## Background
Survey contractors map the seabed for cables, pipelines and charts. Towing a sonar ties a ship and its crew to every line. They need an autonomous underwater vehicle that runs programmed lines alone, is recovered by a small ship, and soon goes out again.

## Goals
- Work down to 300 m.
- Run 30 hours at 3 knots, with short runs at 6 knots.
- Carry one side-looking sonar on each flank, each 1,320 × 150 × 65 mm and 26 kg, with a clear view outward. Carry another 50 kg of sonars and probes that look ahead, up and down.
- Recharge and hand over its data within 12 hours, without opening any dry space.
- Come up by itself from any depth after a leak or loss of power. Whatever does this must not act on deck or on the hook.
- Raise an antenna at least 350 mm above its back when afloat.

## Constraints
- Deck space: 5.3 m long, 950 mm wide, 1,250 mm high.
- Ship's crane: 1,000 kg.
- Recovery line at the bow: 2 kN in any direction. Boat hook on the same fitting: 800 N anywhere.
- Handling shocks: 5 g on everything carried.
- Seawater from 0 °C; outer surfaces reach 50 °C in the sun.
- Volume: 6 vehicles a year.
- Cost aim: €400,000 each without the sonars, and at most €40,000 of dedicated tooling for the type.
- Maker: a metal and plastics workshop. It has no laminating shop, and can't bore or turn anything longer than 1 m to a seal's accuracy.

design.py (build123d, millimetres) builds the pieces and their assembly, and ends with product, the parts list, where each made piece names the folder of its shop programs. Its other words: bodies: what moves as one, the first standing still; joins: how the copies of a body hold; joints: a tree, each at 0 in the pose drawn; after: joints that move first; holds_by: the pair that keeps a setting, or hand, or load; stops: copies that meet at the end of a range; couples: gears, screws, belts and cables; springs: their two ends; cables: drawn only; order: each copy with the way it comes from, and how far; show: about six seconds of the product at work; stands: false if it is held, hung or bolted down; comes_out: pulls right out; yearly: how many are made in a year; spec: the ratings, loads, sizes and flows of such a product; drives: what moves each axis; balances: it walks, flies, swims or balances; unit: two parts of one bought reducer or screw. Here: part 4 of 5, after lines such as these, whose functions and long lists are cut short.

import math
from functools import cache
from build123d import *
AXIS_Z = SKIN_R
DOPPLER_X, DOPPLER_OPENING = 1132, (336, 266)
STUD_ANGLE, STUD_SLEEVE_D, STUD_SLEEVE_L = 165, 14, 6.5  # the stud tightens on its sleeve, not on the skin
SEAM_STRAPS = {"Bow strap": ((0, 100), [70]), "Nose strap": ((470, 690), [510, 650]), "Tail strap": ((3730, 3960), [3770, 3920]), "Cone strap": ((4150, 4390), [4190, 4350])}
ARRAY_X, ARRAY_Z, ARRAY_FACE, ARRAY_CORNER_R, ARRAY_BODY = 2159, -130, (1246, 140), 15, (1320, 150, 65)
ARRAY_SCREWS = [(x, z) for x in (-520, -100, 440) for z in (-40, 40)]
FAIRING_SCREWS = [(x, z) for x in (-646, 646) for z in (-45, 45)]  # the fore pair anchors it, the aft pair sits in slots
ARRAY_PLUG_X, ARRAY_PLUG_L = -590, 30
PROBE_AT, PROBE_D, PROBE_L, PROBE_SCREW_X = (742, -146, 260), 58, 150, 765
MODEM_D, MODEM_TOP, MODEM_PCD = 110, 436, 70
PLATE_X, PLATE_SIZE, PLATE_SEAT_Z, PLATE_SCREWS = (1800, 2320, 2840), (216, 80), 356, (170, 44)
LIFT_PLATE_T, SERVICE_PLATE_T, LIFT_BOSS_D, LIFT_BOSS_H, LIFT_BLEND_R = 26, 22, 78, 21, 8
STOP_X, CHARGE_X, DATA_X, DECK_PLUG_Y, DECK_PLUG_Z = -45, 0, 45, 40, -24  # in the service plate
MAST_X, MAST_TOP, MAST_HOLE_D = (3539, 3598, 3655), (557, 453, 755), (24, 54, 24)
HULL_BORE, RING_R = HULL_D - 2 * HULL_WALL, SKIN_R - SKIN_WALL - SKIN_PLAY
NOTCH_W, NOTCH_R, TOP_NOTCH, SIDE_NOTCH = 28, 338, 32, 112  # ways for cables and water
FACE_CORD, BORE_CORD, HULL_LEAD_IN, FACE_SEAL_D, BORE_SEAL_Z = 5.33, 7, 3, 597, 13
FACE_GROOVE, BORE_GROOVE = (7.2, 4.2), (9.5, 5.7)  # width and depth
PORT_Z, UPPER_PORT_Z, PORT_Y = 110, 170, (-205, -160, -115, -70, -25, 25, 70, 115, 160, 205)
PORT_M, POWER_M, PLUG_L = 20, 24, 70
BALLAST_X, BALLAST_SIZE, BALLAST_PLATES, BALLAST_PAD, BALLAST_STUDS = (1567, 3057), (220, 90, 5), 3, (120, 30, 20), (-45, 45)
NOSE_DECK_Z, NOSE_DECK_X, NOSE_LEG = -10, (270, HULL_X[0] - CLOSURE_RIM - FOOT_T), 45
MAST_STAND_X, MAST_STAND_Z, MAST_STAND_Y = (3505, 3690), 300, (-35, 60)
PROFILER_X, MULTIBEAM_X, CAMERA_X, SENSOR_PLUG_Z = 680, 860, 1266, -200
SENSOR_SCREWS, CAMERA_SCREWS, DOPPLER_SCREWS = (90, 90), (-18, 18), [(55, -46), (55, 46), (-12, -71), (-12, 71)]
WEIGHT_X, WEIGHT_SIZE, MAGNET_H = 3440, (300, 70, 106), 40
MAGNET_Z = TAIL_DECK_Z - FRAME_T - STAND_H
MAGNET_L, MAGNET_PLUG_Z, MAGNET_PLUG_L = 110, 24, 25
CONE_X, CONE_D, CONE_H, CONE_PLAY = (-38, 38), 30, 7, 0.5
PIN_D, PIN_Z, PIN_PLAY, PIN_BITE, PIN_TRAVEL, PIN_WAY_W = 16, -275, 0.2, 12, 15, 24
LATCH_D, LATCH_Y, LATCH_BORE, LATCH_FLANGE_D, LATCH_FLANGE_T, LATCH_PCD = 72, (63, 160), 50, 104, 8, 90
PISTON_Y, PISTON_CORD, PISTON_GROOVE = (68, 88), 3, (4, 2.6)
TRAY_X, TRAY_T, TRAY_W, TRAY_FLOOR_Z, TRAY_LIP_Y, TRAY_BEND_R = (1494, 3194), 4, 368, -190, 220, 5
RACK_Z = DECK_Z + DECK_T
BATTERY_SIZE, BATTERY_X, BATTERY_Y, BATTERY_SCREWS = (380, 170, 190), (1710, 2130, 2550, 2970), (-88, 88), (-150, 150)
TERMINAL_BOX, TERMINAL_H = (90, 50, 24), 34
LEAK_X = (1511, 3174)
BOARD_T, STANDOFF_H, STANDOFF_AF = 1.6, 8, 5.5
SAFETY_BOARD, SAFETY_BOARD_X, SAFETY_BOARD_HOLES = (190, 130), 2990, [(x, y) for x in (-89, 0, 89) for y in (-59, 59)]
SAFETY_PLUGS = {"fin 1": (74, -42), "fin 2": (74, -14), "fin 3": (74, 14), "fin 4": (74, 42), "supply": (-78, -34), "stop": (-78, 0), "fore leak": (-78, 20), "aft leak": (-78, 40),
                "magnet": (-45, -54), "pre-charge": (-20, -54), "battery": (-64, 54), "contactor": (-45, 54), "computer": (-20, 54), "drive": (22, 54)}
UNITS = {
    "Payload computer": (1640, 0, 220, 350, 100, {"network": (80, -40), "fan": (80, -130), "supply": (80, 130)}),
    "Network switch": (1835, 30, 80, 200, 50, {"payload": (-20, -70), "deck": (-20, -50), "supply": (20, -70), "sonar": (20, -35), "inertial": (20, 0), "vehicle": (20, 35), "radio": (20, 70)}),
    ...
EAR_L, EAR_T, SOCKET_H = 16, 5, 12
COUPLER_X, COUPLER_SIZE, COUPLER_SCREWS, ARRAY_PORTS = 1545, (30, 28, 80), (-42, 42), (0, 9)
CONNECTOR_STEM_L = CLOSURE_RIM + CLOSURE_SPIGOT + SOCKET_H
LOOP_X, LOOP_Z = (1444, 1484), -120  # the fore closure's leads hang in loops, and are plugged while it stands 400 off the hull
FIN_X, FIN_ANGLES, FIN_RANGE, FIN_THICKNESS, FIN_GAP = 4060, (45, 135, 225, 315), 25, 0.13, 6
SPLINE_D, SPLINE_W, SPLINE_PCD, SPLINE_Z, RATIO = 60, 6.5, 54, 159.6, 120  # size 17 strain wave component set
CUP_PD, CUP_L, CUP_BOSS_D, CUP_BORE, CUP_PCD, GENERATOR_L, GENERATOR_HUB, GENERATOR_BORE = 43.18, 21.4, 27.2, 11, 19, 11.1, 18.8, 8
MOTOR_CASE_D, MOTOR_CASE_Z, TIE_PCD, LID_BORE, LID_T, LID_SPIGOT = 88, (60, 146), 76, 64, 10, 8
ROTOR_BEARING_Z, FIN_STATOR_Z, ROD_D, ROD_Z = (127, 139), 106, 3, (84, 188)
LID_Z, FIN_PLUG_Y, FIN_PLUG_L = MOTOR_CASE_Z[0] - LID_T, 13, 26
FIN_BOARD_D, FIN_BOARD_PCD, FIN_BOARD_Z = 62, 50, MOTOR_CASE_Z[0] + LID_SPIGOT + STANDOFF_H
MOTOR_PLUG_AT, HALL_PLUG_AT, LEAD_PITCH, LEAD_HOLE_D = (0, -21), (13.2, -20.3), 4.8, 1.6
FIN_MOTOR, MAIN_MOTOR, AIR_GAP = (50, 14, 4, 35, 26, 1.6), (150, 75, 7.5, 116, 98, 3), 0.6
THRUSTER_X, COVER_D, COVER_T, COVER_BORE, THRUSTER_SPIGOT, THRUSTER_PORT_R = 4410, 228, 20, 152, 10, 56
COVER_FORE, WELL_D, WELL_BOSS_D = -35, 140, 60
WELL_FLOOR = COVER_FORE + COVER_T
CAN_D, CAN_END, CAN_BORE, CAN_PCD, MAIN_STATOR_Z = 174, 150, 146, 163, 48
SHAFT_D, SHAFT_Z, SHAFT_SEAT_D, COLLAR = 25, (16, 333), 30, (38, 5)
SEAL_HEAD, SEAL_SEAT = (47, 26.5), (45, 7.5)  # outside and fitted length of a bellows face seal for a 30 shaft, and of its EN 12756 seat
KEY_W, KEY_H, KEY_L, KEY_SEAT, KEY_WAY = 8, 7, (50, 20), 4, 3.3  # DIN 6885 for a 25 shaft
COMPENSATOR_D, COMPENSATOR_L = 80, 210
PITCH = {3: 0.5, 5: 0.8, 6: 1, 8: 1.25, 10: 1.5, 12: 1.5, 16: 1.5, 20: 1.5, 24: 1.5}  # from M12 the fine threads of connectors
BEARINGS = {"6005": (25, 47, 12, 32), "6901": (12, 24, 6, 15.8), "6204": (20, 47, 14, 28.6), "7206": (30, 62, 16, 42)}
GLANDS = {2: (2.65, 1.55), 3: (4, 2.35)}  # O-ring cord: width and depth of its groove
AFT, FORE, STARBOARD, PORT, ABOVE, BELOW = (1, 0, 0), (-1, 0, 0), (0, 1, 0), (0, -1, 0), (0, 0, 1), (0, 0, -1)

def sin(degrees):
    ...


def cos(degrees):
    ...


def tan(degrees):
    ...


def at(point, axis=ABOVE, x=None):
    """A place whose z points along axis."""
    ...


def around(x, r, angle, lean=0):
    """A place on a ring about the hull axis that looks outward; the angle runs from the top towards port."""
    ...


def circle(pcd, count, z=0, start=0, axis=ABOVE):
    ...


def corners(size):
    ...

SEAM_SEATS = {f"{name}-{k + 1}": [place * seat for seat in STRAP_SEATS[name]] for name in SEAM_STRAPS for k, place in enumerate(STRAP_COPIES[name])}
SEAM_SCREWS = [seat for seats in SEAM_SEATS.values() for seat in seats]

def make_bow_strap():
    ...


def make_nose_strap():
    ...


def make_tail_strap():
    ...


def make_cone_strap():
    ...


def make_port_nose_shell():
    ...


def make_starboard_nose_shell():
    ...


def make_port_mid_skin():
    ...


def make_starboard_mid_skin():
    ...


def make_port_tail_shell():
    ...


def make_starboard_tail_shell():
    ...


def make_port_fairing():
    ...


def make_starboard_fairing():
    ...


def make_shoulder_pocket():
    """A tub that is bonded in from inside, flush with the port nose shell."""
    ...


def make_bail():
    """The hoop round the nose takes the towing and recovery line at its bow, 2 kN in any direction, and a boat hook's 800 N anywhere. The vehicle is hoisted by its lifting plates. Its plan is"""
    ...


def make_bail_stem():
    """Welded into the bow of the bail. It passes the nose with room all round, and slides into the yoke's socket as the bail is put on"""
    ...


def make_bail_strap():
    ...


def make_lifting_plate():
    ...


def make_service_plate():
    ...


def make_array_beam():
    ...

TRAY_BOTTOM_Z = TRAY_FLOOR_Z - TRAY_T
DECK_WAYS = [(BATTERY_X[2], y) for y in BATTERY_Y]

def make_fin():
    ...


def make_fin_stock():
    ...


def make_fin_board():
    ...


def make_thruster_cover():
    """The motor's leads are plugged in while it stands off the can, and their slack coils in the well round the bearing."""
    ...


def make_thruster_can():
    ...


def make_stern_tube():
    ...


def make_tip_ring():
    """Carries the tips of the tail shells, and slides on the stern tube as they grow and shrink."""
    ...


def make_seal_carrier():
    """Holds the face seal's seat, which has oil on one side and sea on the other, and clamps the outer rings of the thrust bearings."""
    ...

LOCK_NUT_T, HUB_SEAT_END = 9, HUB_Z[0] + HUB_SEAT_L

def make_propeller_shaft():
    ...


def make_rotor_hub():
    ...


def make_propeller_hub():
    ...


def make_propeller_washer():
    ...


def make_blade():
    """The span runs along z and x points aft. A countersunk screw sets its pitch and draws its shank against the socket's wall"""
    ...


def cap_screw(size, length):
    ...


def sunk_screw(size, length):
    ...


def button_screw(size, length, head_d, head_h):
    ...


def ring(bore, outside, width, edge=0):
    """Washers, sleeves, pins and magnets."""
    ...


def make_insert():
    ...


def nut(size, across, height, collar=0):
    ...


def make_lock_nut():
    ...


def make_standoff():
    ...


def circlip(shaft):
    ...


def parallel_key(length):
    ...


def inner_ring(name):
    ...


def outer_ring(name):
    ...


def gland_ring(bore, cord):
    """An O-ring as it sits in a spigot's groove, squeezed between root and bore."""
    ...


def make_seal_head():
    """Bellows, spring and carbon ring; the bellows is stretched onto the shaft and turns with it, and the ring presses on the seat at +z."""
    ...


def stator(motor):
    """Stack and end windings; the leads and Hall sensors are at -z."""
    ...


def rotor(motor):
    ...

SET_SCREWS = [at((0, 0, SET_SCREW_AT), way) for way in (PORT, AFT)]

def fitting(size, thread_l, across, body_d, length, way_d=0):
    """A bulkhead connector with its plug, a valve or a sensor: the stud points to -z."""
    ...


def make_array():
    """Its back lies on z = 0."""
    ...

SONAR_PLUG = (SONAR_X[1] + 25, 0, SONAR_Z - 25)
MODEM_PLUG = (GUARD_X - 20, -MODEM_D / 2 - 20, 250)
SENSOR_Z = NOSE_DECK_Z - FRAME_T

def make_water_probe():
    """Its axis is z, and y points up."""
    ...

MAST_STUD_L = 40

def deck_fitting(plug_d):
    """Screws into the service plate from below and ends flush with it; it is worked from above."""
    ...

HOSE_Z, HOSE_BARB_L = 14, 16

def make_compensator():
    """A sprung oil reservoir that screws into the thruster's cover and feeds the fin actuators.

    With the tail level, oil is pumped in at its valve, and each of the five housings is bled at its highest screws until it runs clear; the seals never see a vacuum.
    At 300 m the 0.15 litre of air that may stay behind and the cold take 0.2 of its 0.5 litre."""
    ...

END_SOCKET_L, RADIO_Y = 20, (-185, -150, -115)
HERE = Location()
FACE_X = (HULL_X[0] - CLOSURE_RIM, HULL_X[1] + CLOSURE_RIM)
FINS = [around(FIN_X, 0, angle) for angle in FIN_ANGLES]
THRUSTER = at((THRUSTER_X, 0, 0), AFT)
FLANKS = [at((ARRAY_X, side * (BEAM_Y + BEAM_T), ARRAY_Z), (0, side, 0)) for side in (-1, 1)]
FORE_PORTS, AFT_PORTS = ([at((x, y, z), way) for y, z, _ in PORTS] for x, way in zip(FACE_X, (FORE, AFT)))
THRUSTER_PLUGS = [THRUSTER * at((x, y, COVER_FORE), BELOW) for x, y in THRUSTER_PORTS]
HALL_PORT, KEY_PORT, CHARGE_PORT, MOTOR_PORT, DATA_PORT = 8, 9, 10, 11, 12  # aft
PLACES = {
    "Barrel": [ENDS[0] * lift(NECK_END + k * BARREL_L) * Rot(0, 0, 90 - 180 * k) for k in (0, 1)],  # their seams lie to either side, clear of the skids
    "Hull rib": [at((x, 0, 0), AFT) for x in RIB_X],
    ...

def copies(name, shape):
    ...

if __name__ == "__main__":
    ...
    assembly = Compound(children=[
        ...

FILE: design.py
        *copies("Oil barb", fitting(8, 10, 11, 7, HOSE_BARB_L, 3)),  # Oil barb
        *copies("Fin standoff", make_standoff()),  # Fin standoff
        *copies("Fin board", make_fin_board()),  # Fin board
        *copies("Fin board screw", cap_screw(3, 6)),  # Fin board screw
        *copies("Stock dowel", ring(0, 5, 14, 0.5)),  # Stock dowel
        *copies("Fin stock", make_fin_stock()),  # Fin stock
        *copies("Stock screw", cap_screw(5, 20)),  # Stock screw
        *copies("Fin", make_fin()),  # Fin
        *copies("Fin screw", sunk_screw(8, 40)),  # Fin screw
        *copies("Thruster cover", make_thruster_cover()),  # Thruster cover
        *copies("Thruster can", make_thruster_can()),  # Thruster can
        *copies("Stern tube", make_stern_tube()),  # Stern tube
        *copies("Seal carrier", make_seal_carrier()),  # Seal carrier
        *copies("Tip ring", make_tip_ring()),  # Tip ring
        *copies("Thruster power connector", fitting(POWER_M, 20, 32, 30, PLUG_L)),  # Thruster power connector
        *copies("Thruster signal connector", fitting(PORT_M, 20, 27, 25, PLUG_L)),  # Thruster signal connector
        *copies("Cover seal", gland_ring(COVER_BORE, 3)),  # Cover seal
        *copies("Stern seal", gland_ring(CAN_BORE, 3)),  # Stern seal
        *copies("Carrier seal", gland_ring(BEARINGS["7206"][1], 2)),  # Carrier seal
        *copies("Cover screw", cap_screw(5, 30)),  # Cover screw
        *copies("Stern screw", cap_screw(5, 25)),  # Stern screw
        *copies("Carrier screw", sunk_screw(5, 20)),  # Carrier screw
        *copies("Main stator", stator(MAIN_MOTOR)),  # Main stator
        *copies("Main rotor", rotor(MAIN_MOTOR)),  # Main rotor
        *copies("Propeller shaft", make_propeller_shaft()),  # Propeller shaft
        *copies("Rotor hub", make_rotor_hub()),  # Rotor hub
        *copies("Fore bearing inner", inner_ring("6204")),  # Fore bearing inner
        *copies("Fore bearing outer", outer_ring("6204")),  # Fore bearing outer
        *copies("Thrust bearing inner", inner_ring("7206")),  # Thrust bearing inner
        *copies("Thrust bearing outer", outer_ring("7206")),  # Thrust bearing outer
        *copies("Lock nut", make_lock_nut()),  # Lock nut
        *copies("Shaft seal", make_seal_head()),  # Shaft seal
        *copies("Seal seat", ring(SHAFT_SEAT_D + 2, *SEAL_SEAT, 0.5)),  # Seal seat
        *copies("Shaft circlip", circlip(SHAFT_D)),  # Shaft circlip
        *copies("Rotor key", parallel_key(KEY_L[0])),  # Rotor key
        *copies("Propeller key", parallel_key(KEY_L[1])),  # Propeller key
        *copies("Propeller hub", make_propeller_hub()),  # Propeller hub
        *copies("Propeller washer", make_propeller_washer()),  # Propeller washer
        *copies("Propeller nut", nut(16, 24, 14.8, 4.8)),  # Propeller nut
        *copies("Blade", make_blade()),  # Blade
        *copies("Blade screw", sunk_screw(6, 25)),  # Blade screw
        *copies("Compensator", make_compensator()),  # Compensator
        *copies("Array beam", make_array_beam()),  # Array beam
        *copies("Beam screw", cap_screw(8, 25)),  # Beam screw
        *copies("Array", make_array()),  # Array
        *copies("Array screw", cap_screw(8, 25)),  # Array screw
        *copies("Lifting plate", make_lifting_plate()),  # Lifting plate
        *copies("Service plate", make_service_plate()),  # Service plate
        *copies("Key switch", deck_fitting(14)),  # Key switch
        *copies("Charging socket", deck_fitting(22)),  # Charging socket
        *copies("Data socket", deck_fitting(16)),  # Data socket
        *copies("Plate screw", cap_screw(10, 35)),  # Plate screw
        *copies("Port mid skin", make_port_mid_skin()),  # Port mid skin
        *copies("Starboard mid skin", make_starboard_mid_skin()),  # Starboard mid skin
        *copies("Port nose shell", make_port_nose_shell()),  # Port nose shell
        *copies("Starboard nose shell", make_starboard_nose_shell()),  # Starboard nose shell
        *copies("Port tail shell", make_port_tail_shell()),  # Port tail shell
        *copies("Starboard tail shell", make_starboard_tail_shell()),  # Starboard tail shell
        *copies("Bow strap", make_bow_strap()),  # Bow strap
        *copies("Nose strap", make_nose_strap()),  # Nose strap
        *copies("Tail strap", make_tail_strap()),  # Tail strap
        *copies("Cone strap", make_cone_strap()),  # Cone strap
        *copies("Seam insert", make_insert()),  # Seam insert
        *copies("Seam screw", sunk_screw(5, 12)),  # Seam screw
        *copies("Shoulder pocket", make_shoulder_pocket()),  # Shoulder pocket
        *copies("Water probe", make_water_probe()),  # Water probe
        *copies("Probe screw", cap_screw(5, 25)),  # Probe screw
        *copies("Skin screw", sunk_screw(6, 20)),  # Skin screw
        *copies("Stud sleeve", ring(10.5, STUD_SLEEVE_D, STUD_SLEEVE_L)),  # Stud sleeve
        *copies("Belly stud", button_screw(10, 25, 17.5, 5.5)),  # Belly stud
        *copies("Port fairing", make_port_fairing()),  # Port fairing
        *copies("Starboard fairing", make_starboard_fairing()),  # Starboard fairing
        *copies("Fairing screw", sunk_screw(5, 16)),  # Fairing screw
        *copies("Bail", make_bail()),  # Bail
        *copies("Bail stem", make_bail_stem()),  # Bail stem
        *copies("Bail strap", make_bail_strap()),  # Bail strap
        *copies("Strap screw", sunk_screw(8, 40)),  # Strap screw
    ])


# ---------------------------------------------------------------- The product

def xyz(v):
    return [round(c, 4) + 0.0 for c in Vector(v)]


def world(point):
    return xyz(Vector(point) + Vector(0, 0, AXIS_Z))


def spot(frame, *point):
    return (frame * Pos(*point)).position


def named(name, part=0, of=1):
    """The copies of a piece, or one of several equal runs of them."""
    share = len(PLACES.get(name, [HERE])) // of
    return [f"{name}-{k + 1}" for k in range(part * share, (part + 1) * share)]


def put(what, way=None, travel=0):
    what = [what] if isinstance(what, str) else what
    return {"put": what, "from": xyz(way), "travel": travel} if way is not None else {"put": what}


def drive(names, travel, sign=1):
    """Steps that bring copies in along their own axes, one step for each direction."""
    ways = {}
    for copy in names:
        name, _, number = copy.rpartition("-")
        ways.setdefault(tuple(xyz(Plane(PLACES[name][int(number) - 1]).z_dir * sign)), []).append(copy)
    return [put(what, way, travel) for way, what in ways.items()]


def group(name, *steps):
    return {"group": name, "steps": list(steps)}


def actuator_steps(k):
    out, inward, n = Plane(FINS[k]).z_dir, -Plane(FINS[k]).z_dir, k + 1

    def own(name):
        return named(name, k, 4)

    def bearing(name, which):
        return [own(name + " inner")[which], own(name + " outer")[which]]

    return [
        group(f"rotor {n}", put(own("Rotor shaft")), put(own("Fin rotor"), inward, 25), put(bearing("Rotor bearing", 0), out, 40), put(own("Rotor spacer"), out, 35)),
        group(f"motor {n}", put(own("Motor case")), put(own("Fin stator"), inward, 70), put(f"@rotor {n}", inward, 110),
              put(bearing("Rotor bearing", 1), out, 30), put(own("Rotor circlip"), out, 20), put(own("Wave generator"), out, 20), *drive(own("Generator set screw"), 10),
              put(own("Generator circlip"), out, 10), put(own("Case seal"), out, 25)),
        group(f"lid {n}", put(own("Actuator lid")), put(own("Lid seal"), out, 12), *drive(own("Fin connector") + own("Oil barb"), 20), *drive(own("Fin standoff"), 12),
              put(own("Fin board"), out, 10), *drive(own("Fin board screw"), 12)),
        group(f"encoder {n}", put(own("Encoder rod")), put(own("Encoder magnet"), inward, 10)),
        # The dowel is pressed into the bare shaft, on a sleeve under its head; the anvil for the bearings has a hole that clears it
        group(f"output {n}", put(own("Output shaft")), *drive(own("Stock dowel"), 15), put(own("Fin seal"), inward, 80), put(bearing("Output bearing", 1), inward, 60), put(own("Output spacer"), inward, 45)),
        group(f"actuator {n}", put(own("Gear case")), put(f"@output {n}", out, 80), put(bearing("Output bearing", 0), inward, 70),
              put(own("Output circlip"), inward, 55), put(own("Friction shim"), inward, 50), put(own("Flexspline"), inward, 50), put(own("Cup ring"), inward, 45),
              *drive(own("Cup screw"), 55), put(own("Circular spline"), inward, 30), *drive(own("Spline screw"), 35), put(f"@encoder {n}", inward, 60), put(f"@motor {n}", inward, 85), put(f"@lid {n}", inward, 50),
              *drive(own("Tie screw"), 110), *drive(own("Mount dowel"), 15), *drive(named("Bleed screw", k, 5), 15)),
    ]


def anode_steps(first, last):
    return [*drive(named("Anode")[first:last], 10), *drive(named("Anode screw")[first:last], 30)]


def closure_steps(k, fittings):
    inward = (AFT, FORE)[k]
    return [put(f"Closure-{k + 1}"), put(f"Face seal-{k + 1}", inward, 40), put(f"Bore seal-{k + 1}", inward, 30), *drive(fittings, 75), *anode_steps(4 + k, 5 + k), *drive(named("Foot dowel", k, 2), 20)]


def closure_bolts(k):
    return [*drive(named("Spring washer", k, 2), 10), *drive(named("Closure screw", k, 2), 60)]


def button_steps(k):
    return [*drive(named("Button anode", k, 2), 10), *drive(named("Button screw", k, 2), 25)]


def foam_bolts(first, last):
    screws = named("Foam screw") + named("Foam rod")
    return [step for names, travel in ((named("Foam washer"), 20), (screws, 330), (named("Foam nut"), 20)) for step in drive(names[first:last], travel)]


def foam_steps(end, layers):
    return [put(named(f"{layer} {end} foam"), ABOVE, 500) for layer in layers]


STRAP_INSERTS = {strap: [f"Seam insert-{SEAM_SCREWS.index(seat) + 1}" for seat in seats] for strap, seats in SEAM_SEATS.items()}
BONDED_STRAPS = {"Port nose shell-1": ["Bow strap-1", "Nose strap-1"], "Starboard nose shell-1": ["Nose strap-2"],
                 "Port tail shell-1": ["Tail strap-1", "Cone strap-1"], "Starboard tail shell-1": ["Tail strap-2", "Cone strap-2"]}


def shell_steps(shell, inward):
    return [put(shell), *[step for strap in BONDED_STRAPS[shell] for step in (group(strap.lower(), put(strap), *drive(STRAP_INSERTS[strap], 10)), put(f"@{strap.lower()}", inward, 40))]]


CONNECTORS, PISTON = named("Connector"), ["Deck pin-1", "Piston seal-1"]
ORDER = [
    put("Barrel-1"), *[put(f"Hull rib-{n}", FORE, 900) for n in (3, 2, 1)], put("Barrel-2", AFT, 20), *[put(f"Hull rib-{n}", AFT, 900) for n in (4, 5, 6)],
    put("Hull flange-1", FORE, 20), put("Hull flange-2", AFT, 20), put(named("Ballast pad"), BELOW, 60),
    put(named("Flange dowel", 0, 2), FORE, 20), put(named("Flange dowel", 1, 2), AFT, 20),
    group("aft closure", *closure_steps(1, CONNECTORS[9:] + named("Power connector")), *drive(named("Rack dowel"), 20)),
    group("rack", put("Battery tray-1"), put("Rack end-1", FORE, 20), put("Rack end-2", AFT, 20), *[put(f"Cradle-{n}", FORE, 1300) for n in (3, 2, 1)], *drive(named("Cradle screw"), 35),
          put(named("Leak probe"), BELOW, 20), *drive(named("Leak probe screw"), 25), put("@aft closure", AFT, 80), *drive(named("Rack screw"), 40),
          put(named("Battery"), ABOVE, 500), *drive(named("Battery screw"), 30), put("Rack deck-1", FORE, 1720), *drive(named("Deck screw"), 20), put(named("Grommet"), ABOVE, 15),
          put([f"{name}-1" for name in UNITS] + named("Array coupler"), ABOVE, 300), *drive(named("Unit screw"), 300), *drive(named("Rack standoff"), 12), put("Safety board-1", ABOVE, 20), *drive(named("Safety board screw"), 12)),
    put("@rack", AFT, 1800), *closure_bolts(1),
    group("fore closure", *closure_steps(0, CONNECTORS[:9] + ["Depth sensor-1", "Vacuum port-1", "Relief valve-1", "Blanking plug-1"]), *drive(["Rack pin-1"], 25)),
    put("@fore closure", FORE, 400), *closure_bolts(0),
    group("nose", put("Nose frame-1"), put("Frame foot-1", AFT, 20), put("Yoke-1", ABOVE, 20), put("Stem socket-1", FORE, 70), put("Sonar stand-1", ABOVE, 20), put("Obstacle sonar-1", ABOVE, 20), *drive(named("Stand screw", 0, 2), 20),
          put("Modem-1", ABOVE, 20), *drive(named("Modem screw"), 30), put("Guard-1", ABOVE, 460), *drive(named("Guard screw"), 35),
          put(["Profiler-1", "Multibeam-1", "Doppler log-1", "Camera-1"], BELOW, 220), *drive(named("Sensor screw"), 30), *foam_steps("nose", ("Lower", "Upper")), *foam_bolts(0, 4), *anode_steps(0, 2),
          *[put(plate, BELOW, 100) for plate in named("Trim plate")], *drive(named("Trim screw"), 90), *drive(named("Trim nut"), 20)),
    put("@nose", FORE, 100), *drive(named("Foot screw", 0, 2), 40),
    *[step for k in range(4) for step in actuator_steps(k)],
    group("shaft", put("Propeller shaft-1"), put(["Thrust bearing inner-2", "Thrust bearing outer-2"], FORE, 230), put(["Thrust bearing inner-1", "Thrust bearing outer-1"], FORE, 215), put("Lock nut-1", FORE, 200),
          put("Shaft seal-1", AFT, 95)),
    group("carrier", put("Seal carrier-1"), put("Seal seat-1", FORE, 45), put("Carrier seal-1", FORE, 35)),
    group("main rotor", put("Rotor hub-1"), put("Main rotor-1", FORE, 90)),
    group("stern", put("Stern tube-1"), put("Stern seal-1", FORE, 15), put("@shaft", AFT, 265), put("@carrier", AFT, 100), *drive(named("Carrier screw"), 30), *drive(["Rotor key-1"], 12),
          put("@main rotor", FORE, 120), put("Shaft circlip-1", FORE, 40), put(["Fore bearing inner-1", "Fore bearing outer-1"], FORE, 20)),
    group("cover", put("Thruster cover-1"), put("Cover seal-1", AFT, 15), *drive(["Thruster power connector-1", "Thruster signal connector-1"], 30), *button_steps(0)),
    group("thruster", put("Thruster can-1"), put("Main stator-1", FORE, 120), put("@stern", AFT, 145), *drive(named("Stern screw"), 35), put("@cover", FORE, 120), *drive(named("Cover screw"), 70), put("Compensator-1", FORE, 20),
          *drive(named("Bleed screw", 4, 5), 15)),
    group("hanger", put("Magnet hanger-1"), *drive(named("Pin cheek"), 10)),
    group("magnet", put("Release magnet-1"), *drive(named("Locating cone"), 10), *drive(named("Cone screw"), 20)),
    group("piston", put("Deck pin-1"), put("Piston seal-1", STARBOARD, 40)),
    group("latch", put("Latch body-1"), put("Latch spring-1", PORT, 100), put("@piston", PORT, 60), put("Latch cap-1", PORT, 80), *drive(named("Latch cap screw"), 30), *drive(["Latch plug-1"], 15)),
    group("tail", put("Tail frame-1"), put("Frame foot-2", FORE, 20), put("Fin bulkhead-1", AFT, 20), put("Mast stand-1", ABOVE, 20), put("@hanger", BELOW, 170),
          *[put(f"@actuator {n}", AFT, 30) for n in range(1, 5)], *drive(named("Mount screw"), 35),
          put(named("Thruster post"), AFT, 120), *[put(screw, FORE, 45) for screw in named("Fore post screw")], put("@thruster", AFT, 280), *drive(named("Aft post screw"), 50), put("Tip ring-1", AFT, 130),
          put("@magnet", BELOW, 100), *drive(named("Stand screw", 1, 2), 100), put("@latch", STARBOARD, 130), *drive(named("Latch screw"), 60),
          put(["Short antenna-1", "Strobe-1", "Tall antenna-1"], ABOVE, 50), *drive(named("Mast nut"), 45),
          *foam_steps("tail", ("Lower", "Upper", "Top")), *foam_bolts(6, None), *anode_steps(2, 4), put(named("Flank foam"), BELOW, 250),
          *[put(slab, BELOW, 250) for slab in named("Keel foam")], *foam_bolts(4, 6)),
    put("@tail", AFT, 100), *drive(named("Foot screw", 1, 2), 40),
    *[step for k, way in enumerate((PORT, STARBOARD)) for step in (
        group(f"flank {k + 1}", put(f"Array beam-{k + 1}"), put(f"Array-{k + 1}", way, 40), *drive(named("Array screw", k, 2), 35)),
        put(f"@flank {k + 1}", way, 80), *drive(named("Beam screw", k, 2), 35))],
    group("service plate", put("Service plate-1"), put(["Key switch-1", "Charging socket-1", "Data socket-1"], BELOW, 30)),
    put("@service plate", ABOVE, 60), put(named("Lifting plate"), ABOVE, 20), *drive(named("Plate screw"), 55),
    group("port nose", *shell_steps("Port nose shell-1", STARBOARD), put("Shoulder pocket-1", BELOW, 130), put("Water probe-1", AFT, 100), *drive(["Probe screw-1"], 35)),
    group("starboard nose", *shell_steps("Starboard nose shell-1", PORT)),
    group("port tail", *shell_steps("Port tail shell-1", STARBOARD)), group("starboard tail", *shell_steps("Starboard tail shell-1", PORT)),
    put("@port nose", PORT, 400), put("@starboard nose", STARBOARD, 400), put("Port mid skin-1", PORT, 450), put("Starboard mid skin-1", STARBOARD, 450),
    put("@port tail", PORT, 400), put("@starboard tail", STARBOARD, 400), *drive(named("Skin screw") + named("Seam screw"), 30), *drive(named("Stud sleeve"), 15), *drive(named("Belly stud"), 35),
    put("Port fairing-1", PORT, 150), put("Starboard fairing-1", STARBOARD, 150), *drive(named("Fairing screw"), 25),
    group("bail", put("Bail-1"), put("Bail strap-1", PORT, 40), put("Bail strap-2", STARBOARD, 40), put("Bail stem-1", AFT, 20)),
    put("@bail", FORE, 650), *drive(named("Strap screw"), 50),
    *drive(named("Fin stock"), 40), *drive(named("Stock screw"), 40), *drive(named("Fin"), 230), *drive(named("Fin screw"), 50),
    group("propeller", put("Propeller hub-1"), *drive(named("Blade"), 45), *drive(named("Blade screw"), 35), *button_steps(1)),
    *drive(["Propeller key-1"], 12), put("@propeller", AFT, 55), put("Propeller washer-1", AFT, 30), put("Propeller nut-1", AFT, 30),
    {**put("Drop weight-1", BELOW, 130), "aside": dict.fromkeys(PISTON, [0, PIN_TRAVEL, 0])},
    *drive(named("Ballast stud"), 70), *[put(named("Ballast plate", k, BALLAST_PLATES), BELOW, 60) for k in range(BALLAST_PLATES)], *drive(named("Ballast nut"), 40),
]


def cable(d, *corners, finish="black rubber"):
    """A run on the hull through these corners, each rounded to a little over three diameters."""
    points = [Vector(p) for p in corners]
    ways = [(b - a).normalized() for a, b in zip(points, points[1:])]
    through = [(points[0], ways[0])]
    for corner, before, after in zip(points[1:], ways, ways[1:]):
        reach = max(3.3 * d * tan(before.get_angle(after) / 2), 2 * d)
        through += [(corner - before * reach, before), (corner + after * reach, after)]
    return {"d": d, "finish": finish, "through": [["hull", world(p), xyz(w)] for p, w in through + [(points[-1], ways[-1])]]}


def top_socket(name, which):
    x, y, _, _, height, sockets = UNITS[name]
    return Vector(x + sockets[which][0], y + sockets[which][1], RACK_Z + height + SOCKET_H)


def row_socket(k, dx, dy):
    """A pole of the socket under one of the deck's ways."""
    return Vector(DECK_WAYS[k][0] + dx, DECK_WAYS[k][1] + dy, TRAY_FLOOR_Z + BATTERY_SIZE[2] + TERMINAL_H)


def battery_links(d, aside, finish):
    z, half = TRAY_FLOOR_Z + BATTERY_SIZE[2] + TERMINAL_BOX[2] / 2, TERMINAL_BOX[0] / 2
    return [cable(d, (a + half, y + aside, z), (b - half, y + aside, z), finish=finish) for y in BATTERY_Y for a, b in zip(BATTERY_X, BATTERY_X[1:])]


def end_socket(name, side, y):
    return Vector(UNITS[name][0] + side * (UNITS[name][2] / 2 + END_SOCKET_L), y, PORT_Z)


def board_plug(name):
    return Vector(SAFETY_BOARD_X + SAFETY_PLUGS[name][0], SAFETY_PLUGS[name][1], RACK_Z + STANDOFF_H + BOARD_T + 8)


def over(point, z):
    return Vector(point.X, point.Y, z)


def arch(d, start, end, z, finish="grey plastic", by=()):
    """Between two sockets on the rack, at the height z, and by way of these points in plan."""
    return cable(d, start, over(start, z), *[(x, y, z) for x, y in by], over(end, z), end, finish=finish)


def wet(ports, k, run=45):
    """The last two corners of a cable that plugs into a closure from the sea."""
    return spot(ports[k], 0, 0, PLUG_L + run), spot(ports[k], 0, 0, PLUG_L)


def dry(ports, k, run=0, aside=0):
    return spot(ports[k], aside, 0, -CONNECTOR_STEM_L - run)


def aft_lead(d, port, end, z, finish="grey plastic", by=(), aside=0):
    """From a dry socket of the aft closure to one on the rack."""
    return cable(d, dry(AFT_PORTS, port, 0, aside), dry(AFT_PORTS, port, 4 * d, aside), *[(x, y, z) for x, y in by], over(end, z), end, finish=finish)


def notch(x, angle):
    return around(x, (NOTCH_R + RING_R) / 2, angle).position


def deck_cable(d, offset, side, port, run, aside=0):
    """From the service plate, along the cable way on that side, to the aft closure."""
    x, z, angle = PLATE_X[1] + offset, PLATE_SEAT_Z + DECK_PLUG_Z, -side * (TOP_NOTCH + aside)
    return cable(d, (x, side * DECK_PLUG_Y, z), (x, 2 * side * DECK_PLUG_Y, z), notch(x, angle), notch(FACE_X[1] + PLUG_L + run, angle), *wet(AFT_PORTS, port, run))


def service_loop(k):
    """From the fore closure to the front of the rack, with 460 of slack."""
    y = PORT_Y[k]
    return cable(6, dry(FORE_PORTS, k), (LOOP_X[0], y, PORT_Z), (LOOP_X[0], y, LOOP_Z), (LOOP_X[1], y, LOOP_Z), (LOOP_X[1], y, PORT_Z), end_socket("Payload computer", -1, y), finish="grey plastic")


def coil(d, frame, *corners, finish="red plastic"):
    """A motor's lead that winds round its axis, so that the case can be opened; corners are (radius, angle, z) in that frame."""
    return cable(d, *[spot(frame, r * cos(angle), r * sin(angle), z) for r, angle, z in corners], finish=finish)


def array_cable(k, side, port):
    start = spot(FLANKS[k], ARRAY_PLUG_X, 0, -ARRAY_PLUG_L)
    y = start.Y - side * 27
    return cable(8, start, (start.X, y, ARRAY_Z), (1505, y, ARRAY_Z), notch(1455, -side * SIDE_NOTCH), notch(1320, -side * SIDE_NOTCH), (1242, side * 240, -70), *wet(FORE_PORTS, port))


def fin_cables(k):
    fin, turn, plug = FINS[k], spot(FINS[k], 0, FIN_PLUG_Y, LID_Z - FIN_PLUG_L - 20), board_plug(f"fin {k + 1}")
    low, winding = FIN_BOARD_Z + BOARD_T + 8, FIN_STATOR_Z - FIN_MOTOR[2]
    motor_slack = [(*MOTOR_PLUG_AT, low), (*MOTOR_PLUG_AT, 98), (-21, -21, 96), (-21, 21, 92), (21, 21, 90), (21, 0, 90), (21, 0, winding)]
    hall_slack = [(*HALL_PLUG_AT, low), (*HALL_PLUG_AT, 94), (12, 12, 87), (-12, 12, 87), (-14, -14, 87), (-14, -14, winding)]
    return [
        cable(6, spot(fin, 0, FIN_PLUG_Y, LID_Z - FIN_PLUG_L), turn, (3490 - 20 * k, turn.Y, turn.Z), *wet(AFT_PORTS, 4 + k)),
        cable(6, dry(AFT_PORTS, 4 + k), dry(AFT_PORTS, 4 + k, 50), over(plug, PORT_Z + 10), plug, finish="grey plastic"),
        cable(4, spot(fin, 0, FIN_PLUG_Y, LID_Z + 12), spot(fin, 0, FIN_PLUG_Y, FIN_BOARD_Z), finish="grey plastic"),
        cable(3, *[spot(fin, *corner) for corner in motor_slack], finish="red plastic"),  # both coils let the lid stand 50 off while they are plugged
        cable(2, *[spot(fin, *corner) for corner in hall_slack], finish="grey plastic"),
        cable(6, spot(fin, 0, -FIN_PLUG_Y, LID_Z - HOSE_BARB_L), spot(fin, 0, -FIN_PLUG_Y, HOSE_Z), spot(fin, THRUSTER_X + COVER_FORE - COMPENSATOR_L - HOSE_BARB_L - FIN_X, -FIN_PLUG_Y, HOSE_Z), finish="clear"),  # oil
    ]

def mast_cables(x, z, port, radio_y):
    return [cable(7, (x, 0, MAST_STAND_Z - MAST_STUD_L), (x, 0, z), (3450, 0, z), *wet(AFT_PORTS, port)),
            cable(5, dry(AFT_PORTS, port), dry(AFT_PORTS, port, 30), (3080, radio_y, PORT_Z), end_socket("Radio", 1, radio_y), finish="grey plastic")]


#   48 V from eight modules of 2.5 kWh, each fused at 30 A, all in parallel, in two rows. Plus and minus are single cores of 35 mm2 (12 across), which bear a row's 120 A, as far as the
#   two-pole isolator with its 100 A fuse for each row, and on to the fuse block. From there: 80 A on 25 mm2 (10 across) through the contactor to the thruster drive (77 A peak),
#   30 A on 2 x 6 mm2 to the converter (25 A peak), and 50 A on 2 x 10 mm2 from the charging socket, which a diode keeps dead.
#   24 V, 50 A on 2 x 10 mm2 from the converter (43 A peak) to the branch fuses, each with a lead of its own: 30 A on 2 x 6 mm2 to the safety board (26 A peak), 15 A to the payload computer and its sensors (9.6 A),
#   7.5 A to the sonar electronics (5 A), and 5 A to the network switch (2.6 A), which powers vehicle computer, inertial unit and radio, of 25 W at most, over their network leads.
#   24 V, 4 x 7.5 A behind the safety board's 30 A relay (6.3 A peak each): one lead with RS-485 to each fin board, which drives its motor and reads its Hall sensors and encoder.
# The thruster drive feeds the main stator by a 3 x 10 mm2 lead through 100 A connectors, and reads its Hall sensors by another. Inside the thruster the three cores lie side by side.
# The payload computer feeds and reads multibeam, profiler, water probe, modem, obstacle sonar, depth sensor, camera, Doppler log and the fan; the arrays go to the sonar electronics.
# A signal lead through each row feeds the battery manager, brings it every module's cell voltages, temperatures and trips, and works the modules' output switches. Another brings it the fuse
# block's shunt and insulation monitor. It reports to the vehicle computer, opens an alarm contact to the safety board, and lets the charger run by the charging lead's pilot core.
# At OFF, or with the key's lead unplugged, the modules are switched off unless the charger calls, so that the rack is dead when it is drawn. At ON the manager switches them on and starts the converter.
# At RUN the key feeds the coils of the fin relay, the pre-charge relay and the contactor too; turned back, it stops every drive. The safety board first closes the pre-charge relay in the
# fuse block, whose 10 ohm bridge the open contactor (5 A at most), and closes the contactor once the drive reports 45 V.
# A leak, the battery alarm or the watchdog drops all three coils, and lets the release magnet go. The data socket takes the survey off at 1 Gbit/s, a terabyte in less time than a charge.
# Cables are tied to frames and deck every 200, and sleeved where they pass a notch; the ties and sleeves are left out
POWER, MINUS, LOW_VOLTS, NETWORK = "orange plastic", "black plastic", "red plastic", "blue plastic"
LEAK_Z = TRAY_BOTTOM_Z - 8
MAGNET_PLUG = Vector(WEIGHT_X - MAGNET_L / 2 - MAGNET_PLUG_L, 0, MAGNET_Z - MAGNET_PLUG_Z)
WINDING_R, WINDING_Z = (MAIN_MOTOR[0] + MAIN_MOTOR[3]) / 4 - 2, MAIN_STATOR_Z - MAIN_MOTOR[2]
CABLES = [
    array_cable(0, -1, 0), array_cable(1, 1, 9),
    cable(8, (MULTIBEAM_X, -115, SENSOR_PLUG_Z), (MULTIBEAM_X, -155, SENSOR_PLUG_Z), (1242, -155, SENSOR_PLUG_Z), *wet(FORE_PORTS, 1)),
    cable(8, (PROFILER_X, -115, SENSOR_PLUG_Z), (PROFILER_X, -180, SENSOR_PLUG_Z), (1222, -180, SENSOR_PLUG_Z), (1222, -180, 20), *wet(FORE_PORTS, 2, 65)),
    cable(6, Vector(PROBE_AT) + Vector(PROBE_L, 0, 0), (1180, *PROBE_AT[1:]), (1242, -70, 200), *wet(FORE_PORTS, 3)),
    cable(7, MODEM_PLUG, (MODEM_PLUG[0], -110, MODEM_PLUG[2]), (1200, -110, MODEM_PLUG[2]), (1255, -25, 180), *wet(FORE_PORTS, 4, 32)),
    cable(8, SONAR_PLUG, (520, *SONAR_PLUG[1:]), (640, 40, PORT_Z), (940, 40, PORT_Z), (1020, 62.5, PORT_Z), (1180, 62.5, PORT_Z), *wet(FORE_PORTS, 5)),
    cable(7, (CAMERA_X, 55, SENSOR_PLUG_Z), (CAMERA_X, 185, SENSOR_PLUG_Z), (1222, 185, 20), *wet(FORE_PORTS, 7, 65)),
    cable(8, (DOPPLER_X, 115, SENSOR_PLUG_Z), (DOPPLER_X, 160, SENSOR_PLUG_Z), (1242, 160, SENSOR_PLUG_Z), *wet(FORE_PORTS, 8)),
    deck_cable(6, STOP_X, 1, KEY_PORT, 45, 1), deck_cable(6, DATA_X, 1, DATA_PORT, 45, -1), deck_cable(16, CHARGE_X, -1, CHARGE_PORT, 65),
    cable(6, MAGNET_PLUG, MAGNET_PLUG - Vector(25, 0, 0), MAGNET_PLUG + Vector(-25, PORT_Y[0], 0), *wet(AFT_PORTS, 0)),
    *mast_cables(MAST_X[0], 150, 1, RADIO_Y[0]), *mast_cables(MAST_X[1], 125, 2, RADIO_Y[1]), *mast_cables(MAST_X[2], 100, 3, RADIO_Y[2]),
    *[run for k in range(4) for run in fin_cables(k)],
    cable(16, spot(THRUSTER_PLUGS[0], 0, 0, PLUG_L), (3950, 0, THRUSTER_PORT_R), (3750, 30, 70), (3500, 30, 70), *wet(AFT_PORTS, MOTOR_PORT, 65)),
    cable(7, spot(THRUSTER_PLUGS[1], 0, 0, PLUG_L), (3950, THRUSTER_PORT_R, 0), (3800, 38, 30), (3450, 38, 30), *wet(AFT_PORTS, HALL_PORT)),
    coil(7, THRUSTER, (THRUSTER_PORT_R, 90, WELL_FLOOR), (THRUSTER_PORT_R, 90, 10), *[(63, angle, 12) for angle in (140, 185, 230, 272)], (WINDING_R, 315, 14), (WINDING_R, 315, WINDING_Z)),
    coil(5, THRUSTER, (THRUSTER_PORT_R, 0, WELL_FLOOR), (THRUSTER_PORT_R, 0, 3), *[(43, angle, 3) for angle in range(45, 300, 50)], (WINDING_R, 340, 18), (WINDING_R, 340, WINDING_Z), finish="grey plastic"),
    *[service_loop(k) for k in range(len(PORT_Y))],
    *[cable(8, (COUPLER_X + COUPLER_SIZE[0] / 2 + END_SOCKET_L, PORT_Y[k], PORT_Z), (UNITS["Sonar electronics"][0], PORT_Y[k], PORT_Z), (UNITS["Sonar electronics"][0], math.copysign(150, PORT_Y[k]), PORT_Z), finish=colour)
      for k, colour in zip(ARRAY_PORTS, ("red plastic", "green plastic"))],
    cable(7, dry(AFT_PORTS, HALL_PORT), end_socket("Thruster drive", 1, PORT_Y[HALL_PORT]), finish="grey plastic"),
    cable(4, (LEAK_X[0] - 12, 0, LEAK_Z), (1465, 0, LEAK_Z), (1465, 47, -130), (1465, 47, 250), over(board_plug("fore leak"), 250), board_plug("fore leak"), finish="grey plastic"),
    cable(4, (LEAK_X[1], -15, LEAK_Z), (LEAK_X[1], -192, LEAK_Z), (LEAK_X[1], -235, 0), (LEAK_X[1], -235, 140), (3100, -150, 150), over(board_plug("aft leak"), 150), board_plug("aft leak"), finish="grey plastic"),
    *battery_links(12, -15, POWER), *battery_links(12, 15, MINUS), *battery_links(4, 0, "grey plastic"),
    aft_lead(16, MOTOR_PORT, top_socket("Thruster drive", "motor"), 220, POWER),
    aft_lead(16, CHARGE_PORT, top_socket("Fuse block", "charge"), 165, POWER),
    arch(12, row_socket(0, 0, -9), top_socket("Isolator", "port +"), 160, POWER),
    arch(12, row_socket(0, 0, 9), top_socket("Isolator", "port -"), 160, MINUS),
    arch(12, row_socket(1, 0, -9), top_socket("Isolator", "starboard +"), 160, POWER),
    arch(12, row_socket(1, 0, 9), top_socket("Isolator", "starboard -"), 160, MINUS),
    arch(12, top_socket("Isolator", "out +"), top_socket("Fuse block", "in +"), 160, POWER),
    arch(12, top_socket("Isolator", "out -"), top_socket("Fuse block", "in -"), 160, MINUS),
    arch(10, top_socket("Fuse block", "drive +"), top_socket("Contactor", "in"), 165, POWER),
    arch(10, top_socket("Contactor", "out"), top_socket("Thruster drive", "+"), 185, POWER),
    arch(10, top_socket("Fuse block", "drive -"), top_socket("Thruster drive", "-"), 185, MINUS),
    arch(4, top_socket("Fuse block", "pre-charge"), top_socket("Thruster drive", "pre-charge"), 165, POWER),
    arch(12, top_socket("Fuse block", "converter"), top_socket("Converter", "in"), 160, POWER),
    arch(16, top_socket("Converter", "out"), top_socket("Branch fuses", "in"), 175, LOW_VOLTS),
    arch(12, top_socket("Branch fuses", "safety"), board_plug("supply"), 170, LOW_VOLTS),
    arch(8, top_socket("Branch fuses", "payload"), top_socket("Payload computer", "supply"), 190, LOW_VOLTS),
    arch(6, top_socket("Branch fuses", "sonar"), top_socket("Sonar electronics", "supply"), 180, LOW_VOLTS),
    arch(6, top_socket("Branch fuses", "network"), top_socket("Network switch", "supply"), 155, LOW_VOLTS),
    arch(6, top_socket("Network switch", "payload"), top_socket("Payload computer", "network"), 180, NETWORK),
    arch(6, top_socket("Network switch", "sonar"), top_socket("Sonar electronics", "network"), 180, NETWORK),
    arch(6, top_socket("Network switch", "inertial"), top_socket("Inertial unit", "network"), 200, NETWORK),
    arch(6, top_socket("Network switch", "vehicle"), top_socket("Vehicle computer", "network"), 170, NETWORK),
    arch(6, top_socket("Network switch", "radio"), top_socket("Radio", "network"), 180, NETWORK),
    aft_lead(6, DATA_PORT, top_socket("Network switch", "deck"), 200, NETWORK, by=[(2500, -40)]),
    arch(3, top_socket("Payload computer", "fan"), top_socket("Fan", "supply"), 170),
    arch(5, top_socket("Vehicle computer", "safety"), board_plug("computer"), 150, by=[(2700, 40)]),
    arch(5, board_plug("drive"), top_socket("Thruster drive", "safety"), 170),
    arch(4, board_plug("contactor"), top_socket("Contactor", "coil"), 145),
    arch(4, board_plug("pre-charge"), top_socket("Fuse block", "relay coil"), 155),
    aft_lead(5, 0, board_plug("magnet"), 145),
    aft_lead(5, KEY_PORT, board_plug("stop"), 160, LOW_VOLTS, by=[(3120, 160)], aside=4),
    aft_lead(4, KEY_PORT, top_socket("Battery manager", "key"), 180, by=[(3120, 180)], aside=-4),
    arch(4, row_socket(0, -12, 0), top_socket("Battery manager", "port row"), 120),
    arch(4, row_socket(1, -12, 0), top_socket("Battery manager", "starboard row"), 115),
    arch(4, top_socket("Battery manager", "fuse block"), top_socket("Fuse block", "monitor"), 125),
    arch(4, top_socket("Battery manager", "computer"), top_socket("Vehicle computer", "battery"), 145),
    arch(4, top_socket("Battery manager", "safety"), board_plug("battery"), 120),
    arch(4, top_socket("Battery manager", "converter"), top_socket("Converter", "remote on"), 135),
    arch(4, top_socket("Battery manager", "pilot"), top_socket("Fuse block", "pilot"), 130),
]

YELLOW, WHITE, BLACK, GREY = "#f7c51e paint", "white paint", "black paint", "grey paint"
PLATE, BAR, STAINLESS = "aluminium 5052-H32", "aluminium 6061-T6", "stainless steel 316"


def made(material, finish, *names):
    return {name: {"folder": name.lower().replace(" ", "_"), "material": material, "finish": finish} for name in names}


def standard(size, *names, finish="stainless steel", material=STAINLESS):
    """Screws without a lock nut go in with a thread locker that spares plastics."""
    return {name: {"bought": size, "material": material, "finish": finish} for name in names}


def unit(sold_as, material, finish, grams, threads=(), **more):
    return {"bought": sold_as, "material": material, "finish": finish, "grams": grams, **({"threads": list(threads)} if threads else {}), **more}


def thread(size, place, start, end, male=False):
    return {"male": male, "d": size, "pitch": PITCH.get(size, 1.5), "from": xyz(spot(place, 0, 0, start)), "to": xyz(spot(place, 0, 0, end))}


def stud_thread(size, length):
    return [thread(size, HERE, 0, -length, True)]


def sensor(sold_as, grams, holes, finish="black plastic"):
    return unit(sold_as, "aluminium and polyurethane", finish, grams, [thread(6, Pos(x, y, SENSOR_Z), 0, -17) for x, y in holes])


def rack(sold_as, finish, grams):
    return unit(sold_as, "aluminium", finish, grams)


def seal(bore, cord):
    return {"bought": f"ORING {round(bore, 1):g}x{cord:g}", "material": "rubber NBR", "finish": "black rubber"}


def gland_seal(bore, cord):
    return seal(bore - 2 * GLANDS[cord][1], cord)


REDUCER = "strain wave reducer, cup component set 17, 120 to 1, 24 N m"
SMALL_MOTOR = "frameless brushless motor kit 50 x 14, bore 26, 0.42 N m at 4.4 A, with Hall sensors and flying leads"
LARGE_MOTOR = "frameless torque motor 150 x 75, bore 98, 27 N m, 48 V 52 A, Hall sensors"
FACE_SEAL = "mechanical face seal for a 30 shaft, rubber bellows with spring, carbon on silicon carbide, 10 bar"
THRUST_BEARING = "angular contact ball bearing 7206, 30 x 62 x 16, matched pair"
DECK_THREAD = [thread(PORT_M, HERE, 0, SERVICE_PLATE_T, True)]
PIECES = {
    **made("ASA", YELLOW, "Port nose shell", "Starboard nose shell", "Port mid skin", "Starboard mid skin", "Port tail shell", "Starboard tail shell", "Port fairing", "Starboard fairing"),
    **made("PA12", YELLOW, "Shoulder pocket"),
    **made("PA12", "white plastic", *SEAM_STRAPS),
    **made("acetal (POM)", "black plastic", "Fin", "Locating cone", "Latch cap", "Tip ring"),
    **made("HDPE", "white plastic", "Cradle"),
    **made("foam", "#d9742b plastic", "Lower nose foam", "Upper nose foam", "Lower tail foam", "Upper tail foam", "Top tail foam", "Flank foam", "Keel foam"),  # rigid closed-cell PVC of 250 kg/m3, which works at 300 m and crushes at 500
    **made(BAR, GREY, "Barrel", "Hull rib", "Hull flange", "Ballast pad"),  # at 300 m the barrel bears 75 MPa at its welds, 0.7 of the yield there
    **made(PLATE, GREY, "Frame foot", "Nose frame", "Tail frame", "Yoke", "Sonar stand", "Magnet hanger", "Pin cheek", "Mast stand", "Fin bulkhead"),
    **made(PLATE, "aluminium", "Battery tray", "Rack end"),
    **made(BAR, "aluminium", "Rack deck", "Rotor hub"),
    **made(BAR, "dark grey anodised aluminium", "Closure", "Array beam", "Thruster post", "Gear case", "Motor case", "Actuator lid", "Thruster cover", "Thruster can", "Stern tube"),
    **made(BAR, "black anodised aluminium", "Seal carrier", "Propeller hub", "Blade"),
    **made(BAR, WHITE, "Guard", "Lifting plate", "Service plate"),
    **made(STAINLESS, "stainless steel", "Bail", "Bail strap", "Fin stock", "Output shaft", "Cup ring", "Rotor shaft", "Encoder rod", "Propeller shaft", "Propeller washer"),
    **made("mild steel S235", YELLOW, "Drop weight"),
    **made("mild steel S235", GREY, "Trim plate", "Ballast plate"),
    **made("FR4", "green plastic", "Fin board", "Safety board"),
    **made(STAINLESS, "stainless steel", "Bail stem", "Rack pin", "Latch body", "Output spacer", "Rotor spacer"),
    **made(BAR, GREY, "Stem socket"),
    **made("phosphor bronze", "bronze", "Deck pin"),
    **made("stainless steel 304", "stainless steel", "Latch spring"),
    **standard("ISO4762 M3x6", "Safety board screw", "Fin board screw"), **standard("ISO4762 M3x12", "Cup screw", "Spline screw", finish="blackened steel", material="alloy steel 42CrMo4"),  # class 12.9, in oil
    **standard("ISO4762 M5x12", "Unit screw"), **standard("ISO4762 M5x16", "Leak probe screw"), **standard("ISO4762 M5x20", "Stock screw"), **standard("ISO4762 M5x25", "Stern screw", "Probe screw", "Latch cap screw"),
    **standard("ISO4762 M5x30", "Cover screw"), **standard("ISO4762 M5x100", "Tie screw"),
    **standard("ISO4762 M6x10", "Deck screw"), **standard("ISO4762 M6x12", "Stand screw"), **standard("ISO4762 M6x20", "Modem screw", "Anode screw", "Latch screw"), **standard("ISO4762 M6x25", "Mount screw"),
    **standard("ISO10642 M8x40", "Fin screw", finish="blackened steel"), **standard("ISO10642 M6x25", "Blade screw"), **standard("ISO10642 M5x16", "Button screw", "Cone screw"),
    **standard("ISO10642 M5x12", "Seam screw", finish=YELLOW), **standard("INSERT M5x7", "Seam insert", finish="brass", material="brass"),
    **standard("ROD M8x60", "Ballast stud"), **standard("ISO7040 M8", "Ballast nut"),
    **standard("ISO4762 M10x50", "Closure screw"),  # tightened to 12 N m
    **standard("ISO4762 M8x20", "Battery screw"), **standard("ISO4762 M8x25", "Guard screw", "Beam screw", "Array screw"),
    **standard("ISO4762 M10x30", "Foot screw", "Rack screw"), **standard("ISO4762 M10x35", "Fore post screw", "Plate screw"), **standard("ISO4762 M10x40", "Aft post screw"),
    **standard("ISO10642 M5x16", "Fairing screw", finish=YELLOW), **standard("ISO10642 M5x20", "Carrier screw"), **standard("ISO10642 M6x20", "Sensor screw"), **standard("ISO10642 M6x20", "Skin screw", finish=YELLOW),
    **standard("ISO10642 M8x40", "Strap screw"), **standard("ISO7380 M10x25", "Belly stud"), **standard("TAPPING 4.8x25", "Cradle screw"), **standard("ISO4026 M3x5", "Generator set screw"),
    **standard("ISO4762 M10x240", "Foam screw"), **standard("ROD M10x320", "Foam rod"), **standard("ISO4762 M10x45", "Trim screw"), **standard("ISO7040 M10", "Foam nut", "Trim nut"),
    **standard("ISO4035 M16x1.5", "Mast nut"), **standard("ISO10511 M16x1.5", "Propeller nut"),  # the propeller nut is tightened to 40 N m
    **standard("ISO2338 6x18", "Mount dowel"), **standard("ISO2338 5x14", "Stock dowel"), **standard("ISO2338 10x30", "Flange dowel", "Foot dowel", "Rack dowel"),
    **dict.fromkeys(["Output bearing inner", "Output bearing outer"], {"bought": "BEARING 6005"}),
    **dict.fromkeys(["Rotor bearing inner", "Rotor bearing outer"], {"bought": "BEARING 6901"}),
    **dict.fromkeys(["Fore bearing inner", "Fore bearing outer"], {"bought": "BEARING 6204"}),
    "Thrust bearing inner": unit(THRUST_BEARING, "bearing steel", "bright steel", 70),
    "Thrust bearing outer": unit(THRUST_BEARING, "bearing steel", "bright steel", 130),
    "Face seal": seal(FACE_SEAL_D, FACE_CORD), "Bore seal": seal(HULL_BORE - 2 * BORE_GROOVE[1], BORE_CORD), "Piston seal": seal(LATCH_BORE - 2 * PISTON_GROOVE[1], PISTON_CORD),
    "Case seal": gland_seal(SPLINE_D, 2), "Lid seal": gland_seal(LID_BORE, 2), "Carrier seal": gland_seal(BEARINGS["7206"][1], 2), "Cover seal": gland_seal(COVER_BORE, 3), "Stern seal": gland_seal(CAN_BORE, 3),
    "Fin seal": unit("pressure rotary shaft seal 45 x 62 x 8 with dust lip and stainless spring, nbr, 5 bar", "rubber", "black rubber", 25),
    "Shaft seal": unit(FACE_SEAL, "carbon, rubber NBR and stainless steel 316", "black rubber", 70),
    "Seal seat": unit(FACE_SEAL, "silicon carbide in a rubber NBR cup", "dark grey plastic", 17),
    "Spring washer": unit("conical spring washer DIN 6796 M10, 10.5 x 23 x 2.5, stainless", "stainless spring steel", "stainless steel", 6.5),
    "Bleed screw": unit("sealing socket screw M5 x 8 with an O-ring under its head, stainless A4", STAINLESS, "stainless steel", 3, stud_thread(5, 8)),
    "Latch plug": unit("sealing socket screw M8 x 8 with an O-ring under its head, stainless A4", STAINLESS, "stainless steel", 10, stud_thread(8, 8)),
    **dict.fromkeys(["Output circlip", "Shaft circlip"], unit("shaft circlip DIN 471 25 x 1.2, groove 23.9 x 1.3", "spring steel", "blackened steel", 1.8, flexible=True)),
    "Rotor circlip": unit("shaft circlip DIN 471 12 x 1, groove 11.5 x 1.1", "spring steel", "blackened steel", 0.5, flexible=True),
    "Generator circlip": unit("shaft circlip DIN 471 8 x 0.8, groove 7.6 x 0.9", "spring steel", "blackened steel", 0.2, flexible=True),
    "Rotor key": unit("parallel key DIN6885 A 8 x 7 x 50, steel C45", "steel C45", "bright steel", 21),
    "Propeller key": unit("parallel key DIN6885 A 8 x 7 x 20, stainless A4", STAINLESS, "stainless steel", 8),
    "Lock nut": unit("self-locking bearing nut KMK6, M30 x 1.5", "steel", "bright steel", 55, [thread(30, HERE, 0, LOCK_NUT_T)]),
    "Stud sleeve": unit("spacer sleeve 10.5 x 14 x 6.5, stainless A4", STAINLESS, "stainless steel", 3),
    "Foam washer": unit("penny washer M10, 40 x 2.5, stainless A4", STAINLESS, "stainless steel", 23),
    **dict.fromkeys(["Rack standoff", "Fin standoff"], unit("male-female hexagon standoff M3 x 8 + 6, 5.5 across flats, brass", "brass", "brass", 1.78, [thread(3, HERE, -0.75, -6, True), thread(3, HERE, STANDOFF_H, STANDOFF_H - 6)])),
    "Circular spline": unit(REDUCER, "cast iron", "grey steel", 75),
    "Flexspline": unit(REDUCER, "alloy steel", "bright steel", 30),
    "Wave generator": unit(REDUCER, "bearing steel", "bright steel", 45, [thread(3, place, GENERATOR_BORE / 2, GENERATOR_HUB / 2) for place in SET_SCREWS]),
    "Friction shim": unit("diamond-coated friction shim for a size 17 cup", "steel", "grey steel", 0.7),
    "Fin stator": unit(SMALL_MOTOR, "laminated silicon steel and copper", "copper", 114),
    "Fin rotor": unit(SMALL_MOTOR, "steel ring with neodymium magnets", "nickel", 49),
    "Main stator": unit(LARGE_MOTOR, "laminated silicon steel and copper", "copper", 4200),
    "Main rotor": unit(LARGE_MOTOR, "steel ring with neodymium magnets", "nickel", 1650),
    "Encoder magnet": unit("disc magnet 4 x 4, magnetised across, neodymium", "neodymium", "nickel", 0.4),
    "Connector": unit("keyed subsea bulkhead connector M20 x 1.5, long stem for a 55 wall, with O-ring and a plug on each side, 70 bar", STAINLESS, "black rubber", 220, stud_thread(PORT_M, 20)),
    "Power connector": unit("keyed subsea power connector M24 x 1.5, long stem for a 55 wall, 3 pins 100 A, with O-ring and a plug on each side, 70 bar", STAINLESS, "black rubber", 380, stud_thread(POWER_M, 20)),
    "Thruster signal connector": unit("keyed subsea bulkhead connector M20 x 1.5 with O-ring and a plug on each side, 70 bar", STAINLESS, "black rubber", 170, stud_thread(PORT_M, 20)),
    "Thruster power connector": unit("keyed subsea power connector M24 x 1.5, 3 pins 100 A, with O-ring and a plug on each side, 70 bar", STAINLESS, "black rubber", 290, stud_thread(POWER_M, 20)),
    "Blanking plug": unit("subsea blanking plug M20 x 1.5 with O-ring, 70 bar", STAINLESS, "stainless steel", 130, stud_thread(PORT_M, 20)),
    "Fin connector": unit("keyed subsea micro connector M12 x 1.5, 4 pins 10 A, with O-ring and plug, 70 bar", STAINLESS, "black rubber", 30, stud_thread(12, 12)),
    "Oil barb": unit("hose barb M8 with O-ring and ear clamp, for 4 mm bore", STAINLESS, "stainless steel", 8, stud_thread(8, 10)),
    "Depth sensor": unit("pressure sensor 40 bar, M20 x 1.5 with O-ring, long stem for a 55 wall, 24 V", STAINLESS, "stainless steel", 210, stud_thread(PORT_M, 20)),
    "Vacuum port": unit("vacuum test port M24 x 1.5 with O-ring and cap", STAINLESS, "stainless steel", 160, stud_thread(POWER_M, 20)),
    "Relief valve": unit("subsea relief valve 0.7 bar, M24 x 1.5 with O-ring", STAINLESS, "stainless steel", 190, stud_thread(POWER_M, 20)),
    "Compensator": unit("spring oil compensator 0.5 litre, 0.5 bar, M16 x 1.5, four outlets and fill valve", "acetal", "white plastic", 1100, stud_thread(16, 12)),
    "Battery": unit("lithium-ion battery module 48 V 52 Ah with 30 A fuse, protection circuit, thermistors, output switch and CAN link", "lithium-ion cells in aluminium", "blue paint", 23000, [thread(8, at((x, 0, 0), BELOW), 0, -19) for x in BATTERY_SCREWS]),
    "Leak probe": unit("leak probe, two pins, 5 V", "acetal", "white plastic", 30, [thread(5, HERE, 0, -14)]),
    "Payload computer": rack("payload computer 24 V 60 W with eight sensor ports", BLACK, 8000),
    "Network switch": rack("network switch 24 V 10 W with six gigabit ports, three of them powered at 30 W each", GREY, 800),
    "Fan": unit("fan 80 x 80, 24 V 3 W, with guard and foot", "PBT", "black plastic", 200),
    "Sonar electronics": rack("synthetic aperture sonar electronics 24 V 120 W", GREY, 6000),
    "Inertial unit": rack("fibre-optic inertial navigation unit 24 V 18 W", "blue paint", 4500),
    "Vehicle computer": rack("vehicle computer 24 V 25 W", BLACK, 2200),
    "Battery manager": rack("battery management master 48 V 2 W, for two CAN strings, shunt, key input, charger pilot and alarm contact", "blue paint", 350),
    "Isolator": rack("two-pole battery isolator 58 V 200 A, with two inputs fused at 100 A", "red paint", 1300),
    "Fuse block": rack("fuse block 58 V with fuses of 80, 50 and 30 A, charge diode, shunt, insulation monitor, and pre-charge relay with 10 ohm, coil 24 V 1 W", "red paint", 1200),
    "Contactor": unit("sealed contactor 48 V 150 A, coil 24 V 4 W", "PBT", "black plastic", 550),
    "Converter": rack("DC converter 48 V to 24 V 1200 W, with remote on", "aluminium", 1300),
    "Branch fuses": rack("fuse block 32 V with keyed plugs and fuses of 30, 15, 7.5 and 5 A", "red paint", 450),
    "Array coupler": rack("keyed multipole feed-through coupler on a foot", GREY, 150),
    "Thruster drive": rack("brushless servo drive 48 V, 60 A, 100 A peak", "aluminium", 2800),
    "Radio": rack("satellite receiver and radio modem 24 V 8 W with its own beacon cell", GREY, 1500),
    "Obstacle sonar": unit("obstacle avoidance sonar 24 V 15 W, 300 m", "aluminium and polyurethane", "black plastic", 4000),
    "Modem": unit("acoustic modem 24 V 40 W, 300 m", "aluminium and polyurethane", "black plastic", 6500, [thread(6, p, 0, -16) for p in circle(MODEM_PCD, 4, NOSE_DECK_Z, 45, BELOW)]),
    "Doppler log": sensor("Doppler velocity log 300 kHz, 24 V 12 W", 13000, DOPPLER_SCREWS),
    "Multibeam": sensor("multibeam echo sounder 400 kHz with a conformal polyurethane face, 24 V 50 W", 14000, corners(SENSOR_SCREWS), "#f7c51e plastic"),
    "Profiler": sensor("sub-bottom profiler 2 to 16 kHz, 24 V 30 W", 11000, corners(SENSOR_SCREWS)),
    "Camera": sensor("subsea video camera with ring light, 24 V 20 W", 1500, [(0, y) for y in CAMERA_SCREWS]),
    "Water probe": unit("conductivity and temperature probe 24 V 1 W", "acetal", "#e4e62a plastic", 600, [thread(5, at((0, -PROBE_D / 2, PROBE_SCREW_X - PROBE_AT[0]), PORT), 0, -14)]),
    "Array": unit("side-looking sonar array 1246 x 140, 300 m", "ceramic in polyurethane", "#2a2a2c plastic", 26000,
                  [thread(8, at((x, y, 0), BELOW), 0, -18) for x, y in ARRAY_SCREWS] + [thread(5, Pos(x, y, ARRAY_BODY[2]), 0, -14) for x, y in FAIRING_SCREWS]),
    "Short antenna": unit("subsea satellite and 2.4 GHz antenna, M16 x 1.5", "glass fibre", "dark grey plastic", 250, stud_thread(16, 20)),
    "Tall antenna": unit("subsea UHF whip antenna, M16 x 1.5", "glass fibre", "dark grey plastic", 350, stud_thread(16, 20)),
    "Strobe": unit("subsea strobe with its own cell, M16 x 1.5", "aluminium and polycarbonate", "black plastic", 400, stud_thread(16, 20)),
    "Key switch": unit("subsea magnetic key switch, off, on and run, two poles 2 A, M20 x 1.5", "acetal", "white plastic", 90, DECK_THREAD),
    "Charging socket": unit("subsea charging socket 60 V 50 A with pilot pin and flush blanking plug, M20 x 1.5", "acetal", "white plastic", 120, DECK_THREAD),
    "Data socket": unit("subsea gigabit Ethernet socket, 8 pins, with flush blanking plug, M20 x 1.5", "acetal", "white plastic", 90, DECK_THREAD),
    "Grommet": unit("push-in rubber grommet for a 50 mm hole, 50 x 38, 6 mm panel", "rubber", "black rubber", 14, flexible=True),
    "Release magnet": unit("potted holding electromagnet 24 V 8 W, 1200 N", "steel", "dark grey paint", 2800, [thread(5, Pos(x, 0, MAGNET_H), 0, -12) for x in CONE_X]),
    "Anode": unit("zinc anode 60 x 24", "zinc", "zinc", 390),
    "Button anode": unit("zinc button anode 20 x 6", "zinc", "zinc", 10),
}
